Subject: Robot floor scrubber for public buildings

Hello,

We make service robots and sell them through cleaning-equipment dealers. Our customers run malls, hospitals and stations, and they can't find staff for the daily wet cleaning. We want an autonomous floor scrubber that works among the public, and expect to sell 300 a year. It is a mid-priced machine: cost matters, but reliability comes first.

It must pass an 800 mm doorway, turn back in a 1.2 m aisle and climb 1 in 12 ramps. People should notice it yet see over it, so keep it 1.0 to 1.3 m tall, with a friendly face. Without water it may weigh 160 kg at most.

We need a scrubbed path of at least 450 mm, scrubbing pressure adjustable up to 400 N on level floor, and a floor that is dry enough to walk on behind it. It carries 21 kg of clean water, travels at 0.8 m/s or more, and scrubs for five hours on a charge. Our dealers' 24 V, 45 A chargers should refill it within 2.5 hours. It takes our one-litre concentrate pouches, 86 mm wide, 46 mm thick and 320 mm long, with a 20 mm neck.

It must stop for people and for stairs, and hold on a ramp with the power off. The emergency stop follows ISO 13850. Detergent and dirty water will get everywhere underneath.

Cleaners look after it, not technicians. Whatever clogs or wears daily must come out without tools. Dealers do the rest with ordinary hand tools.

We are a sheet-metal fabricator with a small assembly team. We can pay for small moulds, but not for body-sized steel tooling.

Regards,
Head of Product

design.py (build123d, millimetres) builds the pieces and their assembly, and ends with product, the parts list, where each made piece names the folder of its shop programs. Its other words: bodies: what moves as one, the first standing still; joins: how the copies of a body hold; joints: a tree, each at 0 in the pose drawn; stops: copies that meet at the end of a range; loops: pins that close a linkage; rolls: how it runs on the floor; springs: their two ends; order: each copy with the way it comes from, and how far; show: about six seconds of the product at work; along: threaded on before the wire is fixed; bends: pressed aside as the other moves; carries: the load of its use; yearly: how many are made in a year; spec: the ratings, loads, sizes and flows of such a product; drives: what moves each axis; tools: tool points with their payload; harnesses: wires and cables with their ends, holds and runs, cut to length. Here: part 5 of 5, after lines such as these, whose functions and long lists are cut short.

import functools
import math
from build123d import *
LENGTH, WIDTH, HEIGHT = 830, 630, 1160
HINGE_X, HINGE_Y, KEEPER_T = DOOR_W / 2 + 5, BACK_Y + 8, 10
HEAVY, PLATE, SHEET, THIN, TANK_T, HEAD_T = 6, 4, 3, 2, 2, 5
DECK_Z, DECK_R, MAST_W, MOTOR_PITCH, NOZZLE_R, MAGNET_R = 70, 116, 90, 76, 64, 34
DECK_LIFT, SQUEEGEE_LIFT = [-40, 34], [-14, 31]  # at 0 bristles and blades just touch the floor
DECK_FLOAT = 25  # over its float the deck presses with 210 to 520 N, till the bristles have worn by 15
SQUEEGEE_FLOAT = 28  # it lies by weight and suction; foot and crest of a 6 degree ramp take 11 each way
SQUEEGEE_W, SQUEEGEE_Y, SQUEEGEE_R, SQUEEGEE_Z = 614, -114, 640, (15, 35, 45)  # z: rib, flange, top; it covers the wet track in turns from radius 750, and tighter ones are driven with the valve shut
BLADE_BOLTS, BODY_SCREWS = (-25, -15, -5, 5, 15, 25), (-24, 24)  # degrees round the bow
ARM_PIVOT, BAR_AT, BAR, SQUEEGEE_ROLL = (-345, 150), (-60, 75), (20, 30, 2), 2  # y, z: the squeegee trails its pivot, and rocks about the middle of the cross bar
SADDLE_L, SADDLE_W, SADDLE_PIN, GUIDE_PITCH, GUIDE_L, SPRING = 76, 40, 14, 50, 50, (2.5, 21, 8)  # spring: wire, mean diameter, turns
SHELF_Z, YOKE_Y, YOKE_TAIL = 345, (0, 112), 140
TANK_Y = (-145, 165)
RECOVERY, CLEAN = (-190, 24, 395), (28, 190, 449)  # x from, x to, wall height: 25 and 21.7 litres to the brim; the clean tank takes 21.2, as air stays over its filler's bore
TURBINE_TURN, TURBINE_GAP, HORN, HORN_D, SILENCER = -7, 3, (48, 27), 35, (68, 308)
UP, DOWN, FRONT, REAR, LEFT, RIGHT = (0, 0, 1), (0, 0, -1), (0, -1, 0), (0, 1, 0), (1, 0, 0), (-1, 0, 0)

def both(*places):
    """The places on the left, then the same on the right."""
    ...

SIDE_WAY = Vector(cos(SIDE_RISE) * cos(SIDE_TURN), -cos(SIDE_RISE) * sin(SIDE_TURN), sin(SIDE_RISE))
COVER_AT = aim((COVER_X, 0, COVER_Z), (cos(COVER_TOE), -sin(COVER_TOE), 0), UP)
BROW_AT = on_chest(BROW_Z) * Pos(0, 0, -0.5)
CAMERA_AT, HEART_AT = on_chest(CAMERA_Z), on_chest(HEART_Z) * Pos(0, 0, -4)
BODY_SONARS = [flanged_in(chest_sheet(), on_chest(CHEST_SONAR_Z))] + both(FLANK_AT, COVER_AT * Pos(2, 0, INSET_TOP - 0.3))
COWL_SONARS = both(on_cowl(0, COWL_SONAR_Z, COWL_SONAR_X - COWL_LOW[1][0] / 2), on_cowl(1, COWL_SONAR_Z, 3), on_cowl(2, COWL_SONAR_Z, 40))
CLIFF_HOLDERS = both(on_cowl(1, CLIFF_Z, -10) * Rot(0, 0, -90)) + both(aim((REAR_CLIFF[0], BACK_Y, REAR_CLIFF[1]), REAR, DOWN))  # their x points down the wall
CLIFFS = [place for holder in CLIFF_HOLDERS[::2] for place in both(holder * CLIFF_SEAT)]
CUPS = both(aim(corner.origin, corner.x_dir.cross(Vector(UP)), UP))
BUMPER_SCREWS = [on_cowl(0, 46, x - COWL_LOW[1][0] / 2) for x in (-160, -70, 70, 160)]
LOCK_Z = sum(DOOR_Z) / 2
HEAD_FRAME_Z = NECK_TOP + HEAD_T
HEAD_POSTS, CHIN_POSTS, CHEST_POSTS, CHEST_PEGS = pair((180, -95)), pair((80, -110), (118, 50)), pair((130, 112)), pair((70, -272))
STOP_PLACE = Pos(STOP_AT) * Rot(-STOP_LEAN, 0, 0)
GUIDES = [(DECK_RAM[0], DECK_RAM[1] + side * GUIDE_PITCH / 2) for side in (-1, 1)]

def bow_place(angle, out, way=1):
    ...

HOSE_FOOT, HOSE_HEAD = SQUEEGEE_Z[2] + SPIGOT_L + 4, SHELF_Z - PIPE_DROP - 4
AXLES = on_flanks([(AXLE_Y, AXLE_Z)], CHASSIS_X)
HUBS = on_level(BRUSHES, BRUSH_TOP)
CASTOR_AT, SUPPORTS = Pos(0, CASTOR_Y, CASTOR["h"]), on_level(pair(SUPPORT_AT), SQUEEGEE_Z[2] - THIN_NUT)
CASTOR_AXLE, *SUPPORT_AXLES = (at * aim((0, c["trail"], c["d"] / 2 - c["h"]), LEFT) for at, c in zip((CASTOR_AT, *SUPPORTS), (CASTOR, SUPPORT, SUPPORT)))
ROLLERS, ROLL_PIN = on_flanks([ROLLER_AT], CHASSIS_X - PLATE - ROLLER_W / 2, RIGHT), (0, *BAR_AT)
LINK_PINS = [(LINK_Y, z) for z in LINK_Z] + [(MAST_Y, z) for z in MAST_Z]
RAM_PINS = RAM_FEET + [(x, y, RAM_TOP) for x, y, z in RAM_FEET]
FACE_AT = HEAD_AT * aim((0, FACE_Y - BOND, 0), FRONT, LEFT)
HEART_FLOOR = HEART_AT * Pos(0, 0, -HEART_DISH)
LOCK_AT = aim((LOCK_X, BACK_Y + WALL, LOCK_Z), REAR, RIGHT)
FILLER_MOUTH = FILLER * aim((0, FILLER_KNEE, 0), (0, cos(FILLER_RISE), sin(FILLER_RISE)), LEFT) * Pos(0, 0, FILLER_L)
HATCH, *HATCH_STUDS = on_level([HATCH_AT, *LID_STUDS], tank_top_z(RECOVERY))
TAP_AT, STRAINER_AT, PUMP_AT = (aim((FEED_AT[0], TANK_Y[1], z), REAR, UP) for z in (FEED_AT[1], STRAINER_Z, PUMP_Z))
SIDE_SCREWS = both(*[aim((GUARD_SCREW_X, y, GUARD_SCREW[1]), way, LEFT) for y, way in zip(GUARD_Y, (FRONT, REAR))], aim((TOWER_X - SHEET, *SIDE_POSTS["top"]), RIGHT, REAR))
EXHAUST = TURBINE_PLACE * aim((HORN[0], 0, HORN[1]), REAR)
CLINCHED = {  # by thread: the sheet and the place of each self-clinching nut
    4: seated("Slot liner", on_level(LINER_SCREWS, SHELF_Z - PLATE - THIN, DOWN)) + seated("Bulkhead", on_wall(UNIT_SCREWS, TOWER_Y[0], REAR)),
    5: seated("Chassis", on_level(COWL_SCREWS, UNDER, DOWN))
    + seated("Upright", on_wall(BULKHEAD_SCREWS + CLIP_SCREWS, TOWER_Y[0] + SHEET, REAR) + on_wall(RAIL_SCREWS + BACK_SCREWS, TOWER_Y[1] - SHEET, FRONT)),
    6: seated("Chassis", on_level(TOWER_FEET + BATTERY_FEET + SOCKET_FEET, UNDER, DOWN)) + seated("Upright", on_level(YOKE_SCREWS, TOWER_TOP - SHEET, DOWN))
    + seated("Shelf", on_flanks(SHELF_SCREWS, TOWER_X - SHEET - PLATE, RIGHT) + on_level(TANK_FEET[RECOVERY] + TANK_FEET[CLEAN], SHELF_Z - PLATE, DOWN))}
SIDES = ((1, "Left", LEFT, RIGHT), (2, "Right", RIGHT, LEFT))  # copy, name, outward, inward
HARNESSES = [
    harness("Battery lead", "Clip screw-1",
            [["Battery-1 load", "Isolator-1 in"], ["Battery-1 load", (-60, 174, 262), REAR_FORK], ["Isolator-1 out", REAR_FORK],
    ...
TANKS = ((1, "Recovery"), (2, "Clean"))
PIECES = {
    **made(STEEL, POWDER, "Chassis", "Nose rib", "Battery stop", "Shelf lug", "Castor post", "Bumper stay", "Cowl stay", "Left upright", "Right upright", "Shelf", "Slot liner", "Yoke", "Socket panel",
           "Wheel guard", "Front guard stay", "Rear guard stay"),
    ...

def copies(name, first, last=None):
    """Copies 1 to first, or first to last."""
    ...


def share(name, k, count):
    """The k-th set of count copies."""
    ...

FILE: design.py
def each(k, *names):
    return [f"{name}-{k}" for name in names]


def joined(how, base, *others):
    return [[other, base, how] for other in others]


def hinge(name, on, at, axis=LEFT, **more):
    return {"name": name, "type": "hinge", "on": on, "moves": name, "at": list(at), "axis": list(axis), **more}


def slide(name, on, moves, at, axis, travel, **more):
    return {"name": name, "type": "slide", "on": on, "moves": moves, "at": list(at), "axis": list(axis), "range": travel, **more}


def normal(place, way=1):
    return list(Plane(place).z_dir * way)


LINK_BUSHES = {k: [f"Link bush-{k + j}" for j in (0, 2, 4, 6)] for k in (1, 2)}
BODIES = {
    "frame": ["Chassis-1"],
    **{f"{side.lower()} wheel": each(k, "Wheel", "Tyre", "Wheel shaft", "Circlip", "Wheel motor output", "Wheel washer", "Wheel screw") + share("Wheel key", k, 2) + share("Bearing inner ring", k, 2) for k, side, *_ in SIDES},
    "castor swivel": ["Castor fork-1"], "castor wheel": ["Castor wheel-1"],
    **{f"{side.lower()} {body}": each(k, name) for k, side, *_ in SIDES for body, name in (("roller", "Anti-tip roller"), ("support swivel", "Support castor fork"), ("support wheel", "Support castor wheel"))},
    "lower link": ["Lift link-1", *LINK_BUSHES[1]], "upper link": ["Lift link-2", *LINK_BUSHES[2]],
    "deck": each(1, "Deck", "Deck mast", "Water valve") + copies("Brush gear motor", 2) + copies("Motor screw", 8) + copies("Nozzle", 2) + copies("Valve screw", 2)
    + copies("Spring guide", 2) + copies("Guide nut", 2) + [name for k in (3, 4, 7, 8) for name in each(k, "Link pin", "Link nut")],
    "saddle": each(1, "Spring saddle", "Saddle pin", "Saddle nut"), "squeegee pin": each(1, "Actuator pin", "Actuator nut"),
    **{f"{side.lower()} brush": each(k, "Brush hub", "Brush motor shaft", "Brush key", "Hub washer", "Hub screw", "Brush back", "Bristles") + share("Magnet", k, 3) for k, side, *_ in SIDES},
    "squeegee arm": each(1, "Squeegee bar") + [name for k in (1, 2) for name in each(k, "Squeegee arm", "Squeegee lug", "Arm pin", "Arm nut")],
    "squeegee": each(1, "Squeegee carrier", "Roll lug", "Roll pin", "Roll nut", "Suction spigot", "Suction gasket", "Hose cuff", "Squeegee body", "Front blade", "Rear blade", "Front strap", "Rear strap")
    + copies("Squeegee screw", 2) + copies("Squeegee insert", 2) + copies("Blade screw", 6) + copies("Blade nut", 6) + copies("Support castor stem", 2) + copies("Support nut", 4),
    "filler cap": ["Clean tank lid-1"], "hatch lid": ["Recovery tank lid-1"], "front lid nut": ["Hatch nut-1"], "rear lid nut": ["Hatch nut-2"], "tap": ["Tap handle-1"],
    "deck actuator": ["Actuator-1"], "deck rod": ["Actuator rod-1"], "squeegee actuator": ["Actuator-2"], "squeegee rod": ["Actuator rod-2"],
    "door": each(1, "Door", "Lock body", "Lock nut") + copies("Hinge door leaf", 2) + copies("Hinge screw", 5, 8) + copies("Hinge nut", 5, 8),
    "lock": ["Lock plug-1"], "chest button": each(1, "Chest button", "Chest switch plunger"), "stop button": ["Stop button head-1"],
}

CLIFF_COPIES = [f"{side} cliff holder-{k}" for k in (1, 2) for side in ("Left", "Right")]  # in the cowl, then in the back
CLIFF_SENSORS, STAYS = copies("Cliff sensor", 2) + copies("Rear cliff sensor", 2), ("Front guard stay", "Rear guard stay")
JOINS = [
    *joined("weld", "Chassis-1", "Nose rib-1", "Battery stop-1", "Castor post-1", *copies("Bumper stay", 2), *copies("Cowl stay", 2)),  # MIG; the stainless welds are TIG
    *joined("weld", "Deck-1", "Deck mast-1"), *joined("weld", "Squeegee bar-1", *copies("Squeegee arm", 2), *copies("Squeegee lug", 2)),
    *joined("weld", "Squeegee carrier-1", "Suction spigot-1", "Roll lug-1"), *joined("press", "Squeegee body-1", *copies("Squeegee insert", 2)),
    *joined("weld", "Drip tray-1", "Tray pipe-1", *copies("Tray end", 2)), *joined("press", "Charging socket-1", "Socket cap-1"),
    *joined("weld", "Recovery tank floor-1", "Standpipe-1"), *joined("weld", "Clean tank rear-1", "Filler neck-1", "Feed spigot-1", *copies("Feed stud", 4)), *joined("crimp", "Feed spigot-1", "Tap-1"),
    *joined("rests", "Recovery tank top-1", "Debris basket-1"), *joined("glue", "Neck collar-1", "Neck seal-1"), *joined("press", "Nape-1", *copies("Post insert", 5, 6)),
    *joined("weld", "Shelf-1", *copies("Shelf lug", 4)), *joined("weld", "Recovery tank top-1", "Pipe stay-1", *copies("Turbine stud", 4), *copies("Hatch stud", 2)), *joined("press", "Turbine-1", "Exhaust hose-1"),
    *joined("glue", "Recovery tank top-1", "Turbine gasket-1", "Hatch gasket-1", *copies("Hatch spacer", 2)), *joined("press", "Squeegee body-1", "Suction gasket-1"),
    *[[f"Clinch nut M{d}-{k}", sheet, "press"] for d, nuts in CLINCHED.items() for k, (sheet, place) in enumerate(nuts, 1)],
    *joined("press", "Chassis-1", *copies("Arm bush", 2)), *joined("press", "Bulkhead-1", *copies("Board standoff", 12)),
    *joined("glue", "Cowl-1", *copies("Black sonar bezel", 6), *CLIFF_COPIES[:2], *copies("Screw cup", 2)), *joined("glue", "Bumper rail-1", "Contact strip-1"),
    *joined("glue", "Back-1", *CLIFF_COPIES[2:], *copies("White sonar bezel", 6, 7)), *[[f"Rear sonar-{k}", f"White sonar bezel-{k + 5}", "glue"] for k in (1, 2)],
    *[[sensor, holder, "glue"] for sensor, holder in zip(CLIFF_SENSORS, CLIFF_COPIES)],
    *[[f"{sonar}-{k}", f"{bezel}-{k}", "glue"] for sonar, bezel, count in (("Cowl sonar", "Black sonar bezel", 6), ("Body sonar", "White sonar bezel", 5)) for k in range(1, count + 1)],
    *joined("glue", "Brow bezel-1", "Body sonar-6", "Chest-1"),
    *joined("glue", "Chest-1", "Button bezel-1", "Camera cradle-1", "White sonar bezel-1", *copies("Chest post", 2), *copies("Peg post", 2)),
    *joined("glue", "Camera cradle-1", "Camera pane-1"), *joined("glue", "Chest switch plunger-1", "Chest button-1"), *joined("glue", "Back-1", "Stop seat-1", "Lock keeper-1"),
    *joined("glue", "Head bottom-1", "Left head lens-1", "Right head lens-1", "Visor-1", *copies("Chin post", 2), *copies("Jaw post", 2)),
    *joined("glue", "Head top-1", *copies("Crown post", 2)), *joined("glue", "Visor-1", *copies("Eye display", 2)),
    *joined("press", "Suction spigot-1", "Hose cuff-1"), *joined("press", "Standpipe-1", "Hose cuff-2"), *joined("rests", "Hose rail-1", "Chemical pouch-1"),
    *joined("press", "Chassis-1", *copies("Grommet", 2), "Hose grommet-1"), *joined("press", "Shelf-1", *copies("Grommet", 3, 4)), *joined("press", "Yoke-1", "Grommet-5"),
    *joined("press", "Head frame-1", "Neck grommet-1"), *joined("press", "Bulkhead-1", "Roof grommet-1"), *joined("press", "Hose rail-1", "Rail grommet-1"),
]
for k, tank in TANKS:
    floor, front, rear, top = (f"{tank} tank {part}-1" for part in ("floor", "front", "rear", "top"))
    JOINS += joined("weld", floor, front, rear) + joined("weld", rear, front, f"Drain spigot-{k}") + joined("weld", top, front, rear, f"Switch boss-{k}")
    JOINS += joined("clamp", f"Drain hose-{k}", f"Hose clamp-{k}") + joined("press", f"Drain spigot-{k}", f"Drain hose-{k}")
for k, side, *_ in SIDES:
    JOINS += joined("press", f"Bearing housing-{k}", f"Shaft seal-{k}", *share("Bearing outer ring", k, 2)) + joined("press", f"Wheel shaft-{k}", *share("Bearing inner ring", k, 2))
    JOINS += joined("snap", f"Wheel shaft-{k}", f"Circlip-{k}") + joined("press", f"Lift link-{k}", *LINK_BUSHES[k]) + joined("press", f"Peg post-{k}", f"Chest peg-{k}")
    JOINS += joined("glue", f"Brush hub-{k}", *share("Magnet", k, 3)) + joined("magnet", f"Brush back-{k}", *share("Magnet", k, 3))
    JOINS += joined("glue", f"{side} side-1", f"{side} band-1", f"{side} shoulder lens-1", f"White sonar bezel-{2 * k}", *each(k, "Light ring", "Wheel guard", "Front post", "Rear post", "Top post"))
    JOINS += joined("glue", f"{side} backing strip-1", f"{side} side-1", f"{side} band-1", f"{side} shoulder lens-1") + joined("glue", f"{side} band-1", f"{side} gutter seal-1")
    JOINS += joined("press", f"Front post-{k}", f"Side pin-{2 * k - 1}") + joined("press", f"Rear post-{k}", f"Side pin-{2 * k}") + joined("weld", "Chassis-1", *each(k, *STAYS))
    JOINS += joined("press", f"Top post-{k}", f"Post insert-{k}") + joined("press", f"Chest post-{k}", f"Post insert-{k + 2}") + joined("press", f"{side} upright-1", *share("Pin grommet", k, 2))
    JOINS += joined("glue", f"Light ring-{k}", *each(k, "Ring lamp", "Wheel cover")) + joined("glue", f"Cover inset-{k}", f"Wheel cover-{k}", f"White sonar bezel-{2 * k + 1}")
    JOINS += joined("glue", f"{side} shoulder lens-1", f"Shoulder lamp-{k}", f"{side} band-1") + joined("glue", "Head frame-1", f"Head lamp-{k}")

LID_NUTS_OFF = dict.fromkeys(("front lid nut", "rear lid nut"), 18 * 360)
JOINTS = [
    *[hinge(f"{side.lower()} wheel", "frame", AXLES[k - 1].position) for k, side, *_ in SIDES],
    hinge("castor swivel", "frame", CASTOR_AT.position, UP), hinge("castor wheel", "castor swivel", CASTOR_AXLE.position),
    *[hinge(f"{side.lower()} roller", "frame", ROLLERS[k - 1].position) for k, side, *_ in SIDES],
    hinge("deck actuator", "frame", RAM_PINS[2]), slide("deck lift", "deck actuator", "deck rod", RAM_PINS[0], UP, DECK_LIFT, after={"deck float": 0}),
    hinge("lower link", "frame", (0, *LINK_PINS[0])), hinge("upper link", "frame", (0, *LINK_PINS[1])), hinge("deck", "lower link", (0, *LINK_PINS[2])),
    *[hinge(f"{side.lower()} brush", "deck", HUBS[k - 1].position, UP) for k, side, *_ in SIDES],
    hinge("squeegee actuator", "frame", RAM_PINS[3]), slide("squeegee lift", "squeegee actuator", "squeegee rod", RAM_PINS[1], UP, SQUEEGEE_LIFT, after={"squeegee float.slide": 0}),
    hinge("squeegee arm", "frame", (0, *ARM_PIVOT)),
    hinge("squeegee", "squeegee arm", ROLL_PIN, REAR, range=[-SQUEEGEE_ROLL, SQUEEGEE_ROLL], after={"squeegee lift": 15, "squeegee float.slide": 0}, holds_by="load"),  # the floor levels it
    *[hinge(f"{side.lower()} support swivel", "squeegee", SUPPORTS[k - 1].position, UP) for k, side, *_ in SIDES],
    *[hinge(f"{side.lower()} support wheel", f"{side.lower()} support swivel", SUPPORT_AXLES[k - 1].position) for k, side, *_ in SIDES],
    slide("deck float", "deck", "saddle", RAM_PINS[0], DOWN, [0, DECK_FLOAT], after={"deck lift": 0}),
    slide("squeegee float", "squeegee arm", "squeegee pin", RAM_PINS[1], DOWN, [0, SQUEEGEE_FLOAT], type="turn-slide", about=LEFT, after={"squeegee lift": 0}, holds_by="load"),  # the floor lifts it
    hinge("door", "frame", (HINGE_X, HINGE_Y, LOCK_Z), DOWN, range=[0, 175], after={"lock": 90}, holds_by="hand"),
    hinge("lock", "door", LOCK_AT.position, REAR, range=[0, 90], holds_by=["Lock plug-1", "Lock body-1"]),
    hinge("filler cap", "frame", FILLER_MOUTH.position, normal(FILLER_MOUTH), type="screw", pitch=3, range=[0, 1680], comes_out=True, after={"lock": 90, "door": 110}),
    *[hinge(nut, "frame", stud.position, UP, type="screw", pitch=0.8, range=[0, off], comes_out=True) for (nut, off), stud in zip(LID_NUTS_OFF.items(), HATCH_STUDS)],
    slide("hatch lid", "frame", "hatch lid", HATCH.position, UP, [0, 10], lifts_off=True, holds_by="hand", after=LID_NUTS_OFF),  # lifted off its studs, it is drawn out through the doorway
    hinge("tap", "frame", TAP_AT.position, REAR, range=[0, 90], holds_by=["Tap handle-1", "Tap-1"]),
    slide("chest button", "frame", "chest button", HEART_FLOOR.position, normal(HEART_AT, -1), [0, 1.8], holds_by="hand"),  # the switch's own spring returns it
    slide("stop button", "frame", "stop button", STOP_PLACE.position, normal(STOP_PLACE, -1), [0, 5], holds_by=["Stop button head-1", "Stop button-1"]),
]


# ---------------------------------------------------------------- order of assembly
def put(names, way=UP, travel=40, **more):
    return {"put": [names] if isinstance(names, str) else names, "from": list(way), "travel": travel, **more}


def lead(names, *path):
    return {"put": [names] if isinstance(names, str) else names, "path": [list(move) for move in path]}


def aside(name, first, *steps):
    return {"group": name, "steps": [{"put": [first] if isinstance(first, str) else first}, *steps]}


def sonar_steps(colour, k):
    name, place = ("Body sonar", BODY_SONARS[k - 1]) if colour == "White" else ("Cowl sonar", COWL_SONARS[k - 1])
    return [put(f"{colour} sonar bezel-{k}", normal(place, -1), 15), put(f"{name}-{k}", normal(place, -1), 15)]


def drive_steps(k, side, out, inward):
    """The outboard bearing is pressed onto the shaft by its inner ring, then into the housing by its outer ring. The inboard one is pressed by both rings, with the shaft's end on the anvil."""
    bearings = [each(2 * k - j, "Bearing outer ring", "Bearing inner ring") for j in (1, 0)]
    return [aside(f"{side} spindle", f"Wheel shaft-{k}", put(bearings[1], inward, 100)),
            aside(f"{side} hub", f"Bearing housing-{k}", put(f"@{side} spindle", out, 110), put(bearings[0], inward, 80), put(f"Shaft seal-{k}", out, 55),
                  put(f"Circlip-{k}", inward, 65), put(share("Wheel key", k, 2), REAR, 10)),
            put(each(k, "Wheel gear motor", "Wheel motor output"), DOWN, 150), put(f"@{side} hub", out, 70), put(share("Housing screw", k, 4), out)]


def cliff_steps(k):
    return [put(CLIFF_COPIES[k - 1], normal(CLIFF_HOLDERS[k - 1], -1), 10), put(CLIFF_SENSORS[k - 1], normal(CLIFFS[k - 1], -1), 10)]


def tank_steps(k, tank):
    floor, front, rear, top = (f"{tank} tank {part}-1" for part in ("floor", "front", "rear", "top"))
    on_floor, on_top = ([put("Standpipe-1", UP, 120)], [put("Pipe stay-1", DOWN), put(copies("Turbine stud", 4) + copies("Hatch stud", 2))]) if k == 1 else ([], [])
    on_rear = [] if k == 1 else ["Filler neck-1", "Feed spigot-1", *copies("Feed stud", 4)]
    return [aside(f"{tank} top", top, put(f"Switch boss-{k}", DOWN), *on_top),
            aside(f"{tank} tank", floor, *on_floor, put(front), put(rear, REAR), put([f"Drain spigot-{k}", *on_rear], REAR), put(f"@{tank} top", UP, 60)),
            put(f"@{tank} tank", UP, 600), put(share("Tank screw", k, 2), UP, 20)]


def side_steps(k, side, out, inward):
    axis = normal(both(COVER_AT)[k - 1])
    trim = (out[0] * SIDE_WAY.X, SIDE_WAY.Y, SIDE_WAY.Z)
    behind = [-v for v in trim]
    return [aside(f"{side} cover", f"Wheel cover-{k}", put(f"Cover inset-{k}", inward), *sonar_steps("White", 2 * k + 1)),
            aside(f"{side} panel", f"{side} side-1", put(f"{side} backing strip-1", behind), put(f"{side} shoulder lens-1", trim), put(f"{side} band-1", trim), put(f"{side} gutter seal-1", behind),
                  put(f"Light ring-{k}", axis), put(f"@{side} cover", axis), *sonar_steps("White", 2 * k),
                  put(each(k, "Front post", "Rear post", "Top post", "Wheel guard", "Ring lamp", "Shoulder lamp"), inward), put([f"Post insert-{k}", *share("Side pin", k, 2)], inward)),
            put(f"@{side} panel", out, 250), *[put(screw, normal(place), 14) for screw, place in zip(share("Side screw", k, 3), SIDE_SCREWS[3 * k - 3:])]]


def nut_steps(sheet):
    return [put(f"Clinch nut M{d}-{k}", normal(place), 6) for d, nuts in CLINCHED.items() for k, (copy, place) in enumerate(nuts, 1) if copy == sheet]


def link_nuts(k):
    return [put(f"Link nut-{k}", RIGHT, 10), put(f"Link nut-{k + 4}", LEFT, 10)]


COWL_BEZEL_STEPS, COWL_SONAR_STEPS = zip(*[sonar_steps("Black", k) for k in range(1, 7)])

# Screws in metal that have no lock nut are set with medium thread locker.
# Posts are screwed to a jig that copies the frame, and their shell is bonded onto them there.
# By hand, with the tools lifted: two wing screws free the squeegee, which slides out at the side; one plug and two wing screws free the cowl, for the brushes.
# By hand, behind the door: tap and strainer, and the recovery tank's lid with the basket and the float's cage; two tommy screws free the chest, which lifts 12 and draws forward, for fuses and boards.
# Three wing screws, one of them behind the door, free a side: for its wheel, and on the left for the suction hose's upper cuff.
# With tools: back and socket panel off (6 screws) for the battery.
ORDER = [
    {"put": ["Chassis-1"]}, put(["Nose rib-1", "Battery stop-1"]), put(["Castor post-1", *copies("Bumper stay", 2), *copies("Cowl stay", 2)], DOWN),
    *[put(each(k, *STAYS), out) for k, side, out, inward in SIDES], *nut_steps("Chassis-1"), put([*copies("Grommet", 2), "Hose grommet-1"]),
    *[step for side in SIDES for step in drive_steps(*side)], put("Arm bush-1", RIGHT), put("Arm bush-2", LEFT),
    *[put(f"{name}-{k}", way) for k, side, out, inward in SIDES for name, way in (("Anti-tip roller", DOWN), ("Roller pin", inward), ("Roller nut", out))],
    aside("carrier", "Squeegee carrier-1", put(["Suction spigot-1", "Roll lug-1"]),
          *[step for k in (1, 2) for step in (aside(f"support {k}", each(k, "Support castor stem", "Support castor fork", "Support castor wheel"), put(f"Support nut-{k}")), put(f"@support {k}", DOWN))],
          put(copies("Support nut", 3, 4))),
    aside("squeegee arm", "Squeegee bar-1", put("Squeegee arm-1", LEFT), put("Squeegee arm-2", RIGHT), put(copies("Squeegee lug", 2), FRONT),
          put("@carrier", DOWN), put("Roll pin-1", REAR, 50), lead("Roll nut-1", (0, -12, 0), (0, 0, 40))),
    put("@squeegee arm", DOWN, 170), put("Arm pin-1", LEFT), put("Arm pin-2", RIGHT), put("Arm nut-1", RIGHT, 15), put("Arm nut-2", LEFT, 15),
    aside("squeegee", "Squeegee body-1", put([*copies("Squeegee insert", 2), "Suction gasket-1"]),
          put("Front blade-1", FRONT), put("Rear blade-1", REAR), put("Front strap-1", FRONT), put("Rear strap-1", REAR),
          *[put(f"Blade {part}-{k}", normal(bow_place(angle, 0, way)), 50) for k, angle in enumerate(BLADE_BOLTS, 1) for part, way in (("screw", 1), ("nut", -1))]),
    put("@squeegee", DOWN, 80), put(copies("Squeegee screw", 2), UP, 20),
    *[put(each(k, *names), out, 60) for k, side, out, inward in SIDES for names in (("Wheel", "Tyre"), ("Wheel washer",), ("Wheel screw",))],
    *[step for k in (2, 1) for step in (aside(f"link {k}", f"Lift link-{k}", put(LINK_BUSHES[k][:2], RIGHT, 10), put(LINK_BUSHES[k][2:], LEFT, 10)), put(f"@link {k}", DOWN, 180),
                                        put(f"Link pin-{k}", LEFT, 25), put(f"Link pin-{k + 4}", RIGHT, 25), *link_nuts(k))],
    put(each(1, "Castor plate", "Castor fork", "Castor wheel"), DOWN),
    *[lead(share("Castor screw", k, 2), (0, 0, -18), (x, 0, 0), (0, 0, -100)) for k, x in ((1, -20), (2, 20))], put(copies("Castor nut", 4), UP, 15),
    aside("deck", "Deck-1", put("Deck mast-1"), put(copies("Deck spring", 2)), put("Spring saddle-1"), put(copies("Spring guide", 2), UP, 55), put(copies("Guide nut", 2), DOWN),
          put(["Water valve-1", *copies("Nozzle", 2)]), put(copies("Valve screw", 2))),
    put("@deck", DOWN, 160), put(copies("Link pin", 3, 4), LEFT, 25), put(copies("Link pin", 7, 8), RIGHT, 25), *link_nuts(3), *link_nuts(4),
    put(copies("Brush gear motor", 2) + copies("Brush motor shaft", 2), UP, 160), put(copies("Motor screw", 8), UP, 120), put(copies("Brush key", 2), LEFT, 10),
    *[step for k in (1, 2) for step in (aside(f"hub {k}", f"Brush hub-{k}", put(share("Magnet", k, 3), DOWN)), put(f"@hub {k}", DOWN))],
    put(copies("Hub washer", 2), DOWN), put(copies("Hub screw", 2), DOWN), put(copies("Brush back", 2) + copies("Bristles", 2), DOWN, 25),
    put(["Suction hose-1", *copies("Hose cuff", 2), *copies("Cowl standoff", 2)], UP, 150), put(copies("Cowl screw", 2)),
    *[step for k, side, *_ in SIDES for step in (aside(f"{side} upright", f"{side} upright-1", *nut_steps(f"{side} upright-1"), put(share("Pin grommet", k, 2), LEFT)), put(f"@{side} upright"))], put(copies("Upright screw", 6)),
    aside("liner", "Slot liner-1", *nut_steps("Slot liner-1")),
    aside("shelf", "Shelf-1", put(copies("Shelf lug", 4), DOWN), *nut_steps("Shelf-1"), put(copies("Grommet", 3, 4)), put(copies("Actuator", 2) + copies("Actuator rod", 2), DOWN),
          put(copies("Actuator pin", 2, 3), RIGHT, 45), put(copies("Actuator nut", 2, 3), LEFT, 15), put("@liner", DOWN), put("Lidar-1", DOWN), put("Speaker-1"),
          put(copies("Liner screw", 2) + copies("Lidar screw", 4) + copies("Speaker screw", 4))),
    put("@shelf", UP, 850), put(copies("Shelf screw", 3), LEFT), put(copies("Shelf screw", 4, 6), RIGHT),
    lead("Saddle pin-1", (-55, 0, 0), (0, 0, -18), (-260, 0, 0)), lead("Saddle nut-1", (15, 0, 0), (0, 0, -18), (300, 0, 0)),
    lead("Actuator pin-1", (-45, 0, 0), (0, 20, 20), (-200, 0, 0)), lead("Actuator nut-1", (15, 0, 0), (0, 22, 20), (-240, 0, 0)),
    *[step for tank in TANKS for step in tank_steps(*tank)],
    put(["Hatch gasket-1", *copies("Hatch spacer", 2)]), put("Debris basket-1", UP, 200), put("Recovery tank lid-1", UP, 140), put(copies("Hatch nut", 2), UP, 140),
    put(["Tap-1", "Tap handle-1", "Strainer-1", "Pump-1"], REAR), put(copies("Feed nut", 4), REAR), put("Clean tank lid-1", normal(FILLER_MOUTH)),
    put("Hose rail-1", REAR), put("Rail grommet-1", UP, 10), *[step for k, tank in TANKS for step in (aside(f"{tank} drain", f"Drain hose-{k}", put(f"Hose clamp-{k}", FRONT, 20)), put(f"@{tank} drain", REAR))],
    put("Battery-1", REAR, 300), put(copies("Battery screw", 2)),
    aside("tray", "Drip tray-1", put("Tray end-1", LEFT), put("Tray end-2", RIGHT), put("Tray pipe-1", DOWN)),
    aside("sockets", "Socket panel-1", put(["Isolator-1", "Charging socket-1"], FRONT), put(copies("Socket screw", 4), REAR), put("Socket cap-1", REAR),
          put("@tray", UP, 220), put(copies("Tray screw", 2), REAR), put(copies("Tray nut", 2), FRONT, 15)),
    put("@sockets", REAR, 80), put(copies("Socket panel screw", 2), UP, 20),
    put(["Turbine gasket-1", *copies("Turbine spacer", 4), *copies("Switch seal", 2)]), put(["Float shut-off-1", "Full switch-1", "Empty switch-1"], UP, 455),
    put("Turbine-1"), put(copies("Turbine nut", 4)), put("Exhaust hose-1", normal(EXHAUST)),
    put(copies("Hose rail screw", 2) + copies("Back standoff", 4) + ["Chemical pouch-1"], REAR, 60),
    aside("electronics", "Bulkhead-1", put("Roof grommet-1"), put(copies("Board standoff", 12), REAR), *nut_steps("Bulkhead-1"), put(["Power board-1", "Control board-1", "Computer-1", *copies("Motor driver", 2)], FRONT),
          put(copies("Board screw", 12) + copies("Unit screw", 12), FRONT)),
    lead("@electronics", (0, -10, 0), (0, 0, 540)), put([*copies("Bulkhead screw", 5), "Cable clip-1"], FRONT), put("Clip screw-1", FRONT),
    aside("neck", "Yoke-1", put("Grommet-5"), put("Neck tube-1"), put(copies("Neck screw", 4), DOWN)), put("@neck"), put(copies("Yoke screw", 4)), put("Neck collar-1", UP, 140),
    put("Neck seal-1", UP, 140), aside("nape", "Nape-1", put(copies("Post insert", 5, 6), DOWN)), put("@nape", REAR, 90), put(copies("Nape screw", 2), DOWN, 17),
    aside("head", "Head bottom-1", put(["Left head lens-1", "Right head lens-1", *copies("Chin post", 2), *copies("Jaw post", 2)]),
          put("Head frame-1"), put(copies("Head lamp", 2) + copies("Chin screw", 4))),
    put("@head", UP, 80), put(copies("Neck screw", 5, 8)), put("Neck grommet-1"),
    aside("crown", "Head top-1", put(copies("Crown post", 2), DOWN)), put("@crown", UP, 60), put(copies("Crown screw", 2), DOWN, 70),
    aside("face", "Visor-1", put(copies("Eye display", 2), normal(FACE_AT, -1))), put("@face", normal(FACE_AT)),
    aside("cowl", "Cowl-1", *COWL_BEZEL_STEPS, *cliff_steps(1), *cliff_steps(2), *COWL_SONAR_STEPS,
          *[put(f"Screw cup-{k}", normal(CUPS[k - 1])) for k in (1, 2)],
          put("Bumper rail-1", FRONT), put(copies("Bumper screw", 4), normal(BUMPER_SCREWS[0], -1)), put("Contact strip-1", FRONT)),
    put("@cowl", FRONT, 350), *[put(f"Cup screw-{k}", normal(CUPS[k - 1]), 50) for k in (1, 2)],
    *[step for side in SIDES for step in side_steps(*side)],
    aside("camera", "Camera cradle-1", put("Camera pane-1", normal(CAMERA_AT)), put("Depth camera-1", Plane(CAMERA_AT).y_dir), put(copies("Camera screw", 2), normal(CAMERA_AT, -1))),
    aside("chest", "Chest-1", put("@camera", normal(CAMERA_AT, -1)), *sonar_steps("White", 1), put("Brow bezel-1", normal(BROW_AT)), put("Body sonar-6", normal(BROW_AT, -1)), put("Button bezel-1", normal(HEART_AT)),
          put(each(1, "Chest switch", "Chest switch plunger"), normal(HEART_AT)), put("Chest switch nut-1", normal(HEART_AT, -1)), put("Chest button-1", normal(HEART_AT)),
          put(copies("Chest post", 2), DOWN), put(copies("Peg post", 2), REAR), put(copies("Chest peg", 2) + copies("Post insert", 3, 4), DOWN)),
    lead("@chest", (0, 0, 12), (0, -450, 0)), put(copies("Chest screw", 2), DOWN, 17),
    aside("door", "Door-1", put("Lock body-1", REAR), put("Lock nut-1", FRONT)),
    aside("back", "Back-1", put("Lock keeper-1", FRONT), put("Stop seat-1", normal(STOP_PLACE)), put(each(1, "Stop button", "Stop button head"), normal(STOP_PLACE), 60), put("Stop button nut-1", normal(STOP_PLACE, -1), 45),
          *cliff_steps(3), *cliff_steps(4), put(copies("White sonar bezel", 6, 7), FRONT, 15), put(copies("Rear sonar", 2), FRONT, 15),
          put("@door", REAR), put(copies("Hinge frame leaf", 2) + copies("Hinge door leaf", 2), REAR), put(copies("Hinge screw", 8), REAR), put(copies("Hinge nut", 8) + ["Lock plug-1"], FRONT)),  # the plug comes in its barrel, and only its cam goes on here
    put("@back", REAR, 150), put(copies("Back screw", 4), REAR),
]

LOWERED = {"deck lift": 0, "deck float": 0, "squeegee lift": 0, "squeegee float.slide": 0}
LIFTED = {**LOWERED, "deck lift": DECK_LIFT[1], "squeegee lift": SQUEEGEE_LIFT[1]}
PRESSED = {"deck lift": -DECK_FLOAT / 2, "deck float": DECK_FLOAT / 2, "squeegee lift": -SQUEEGEE_FLOAT / 2, "squeegee float.slide": SQUEEGEE_FLOAT / 2}

product = {
    "name": "Autonomous floor scrubbing robot",
    "yearly": 300,
    "pieces": PIECES, "bodies": BODIES, "joins": JOINS, "joints": JOINTS, "order": ORDER, "harnesses": HARNESSES,
    "loops": [{"between": ["upper link", "deck"], "at": [0, *LINK_PINS[3]], "axis": LEFT}, {"between": ["deck rod", "saddle"], "at": RAM_PINS[0], "axis": LEFT},
              {"between": ["squeegee rod", "squeegee pin"], "at": RAM_PINS[1], "axis": LEFT}],
    "stops": [{"joint": "deck float", "at": 0, "between": ["Spring saddle-1", "Spring guide-1"]}, {"joint": "deck float", "at": DECK_FLOAT, "between": ["Spring saddle-1", "Deck-1"]},
              *[{"joint": "squeegee float.slide", "at": at, "between": ["Actuator pin-1", "Squeegee lug-1"]} for at in (0, SQUEEGEE_FLOAT)],
              *[{"joint": "squeegee", "at": at, "between": ["Squeegee carrier-1", f"Squeegee arm-{k}"]} for k, at in ((1, -SQUEEGEE_ROLL), (2, SQUEEGEE_ROLL))]],
    "bends": [["Bristles-1", "Bristles-2"]],
    "springs": [*[{"copy": f"Deck spring-{k}", "from": ["deck", [*at, DECK_Z]], "to": ["saddle", [*at, DECK_Z + GUIDE_L - PLATE]]} for k, at in enumerate(GUIDES, 1)],
                {"copy": "Suction hose-1", "from": ["squeegee", [0, SQUEEGEE_Y, HOSE_FOOT]], "to": ["frame", [0, SQUEEGEE_Y, HOSE_HEAD]]}],  # a stretch hose, which shortens with next to no force
    "drives": [
        *[{"joint": f"{side.lower()} wheel", "by": each(k, "Wheel gear motor", "Wheel motor output"), "rated": 20, "peak": 40, "speed": 460, "brake": True} for k, side, *_ in SIDES],
        *[{"joint": f"{side.lower()} brush", "by": each(k, "Brush gear motor", "Brush motor shaft"), "rated": 8, "peak": 14, "speed": 1200} for k, side, *_ in SIDES],
        *[{"joint": joint, "by": each(k, "Actuator", "Actuator rod"), "rated": 750, "peak": 750, "speed": 10, "brake": True} for k, joint in enumerate(("deck lift", "squeegee lift"), 1)]],
    "rolls": {"along": FRONT, "wheels": [["left wheel", "Tyre-1"], ["right wheel", "Tyre-2"], ["castor wheel", "Castor wheel-1"]]},
    "tools": [{"on": "Clean tank floor-1", "at": [sum(CLEAN[:2]) / 2, sum(TANK_Y) / 2, SHELF_Z + CLEAN[2] / 2], "payload_kg": 21}],  # the water
    "carries": [{"on": ["Clean tank floor-1"], "newtons": 210}, {"on": ["Recovery tank floor-1"], "newtons": 250}],
    "show": [
        {"move": LIFTED, "seconds": 1},
        {"move": {**LIFTED, "roll": -300}, "seconds": 1.2},
        {"move": {**LOWERED, "left brush": -360, "right brush": 360}, "seconds": 1},
        {"move": {**PRESSED, "left brush": -720, "right brush": 720}, "seconds": 0.5, "steady": True},
        {"move": {**PRESSED, "roll": 500, "left brush": -2520, "right brush": 2520}, "seconds": 3, "steady": True}],
    "spec": {"size": [WIDTH, LENGTH, HEIGHT], "grams": 140000, "volts": 24, "watts": 480, "run_hours": 5,  # at the lightest brush pressure: turbine 200, brushes 180, wheels 30, the rest 70
             "flows": [{"of": "air", "bar": 0.09, "in": [0, SQUEEGEE_Y, SQUEEGEE_Z[0] + 5], "out": list((EXHAUST * Pos(0, 0, SILENCER[1] - 10)).position), "bore": 20}],
             "loads": [{"on": "Spring saddle-1", "newtons": 380, "way": DOWN}, {"on": "Bumper rail-1", "newtons": 500, "way": REAR}, {"on": "Wheel guard-1", "newtons": 200, "way": RIGHT},
                       {"on": "Head frame-1", "newtons": 250, "way": DOWN, "at": [*HEAD_POSTS[0], HEAD_FRAME_Z]}, {"on": "Head frame-1", "newtons": 250, "way": FRONT}]},
}
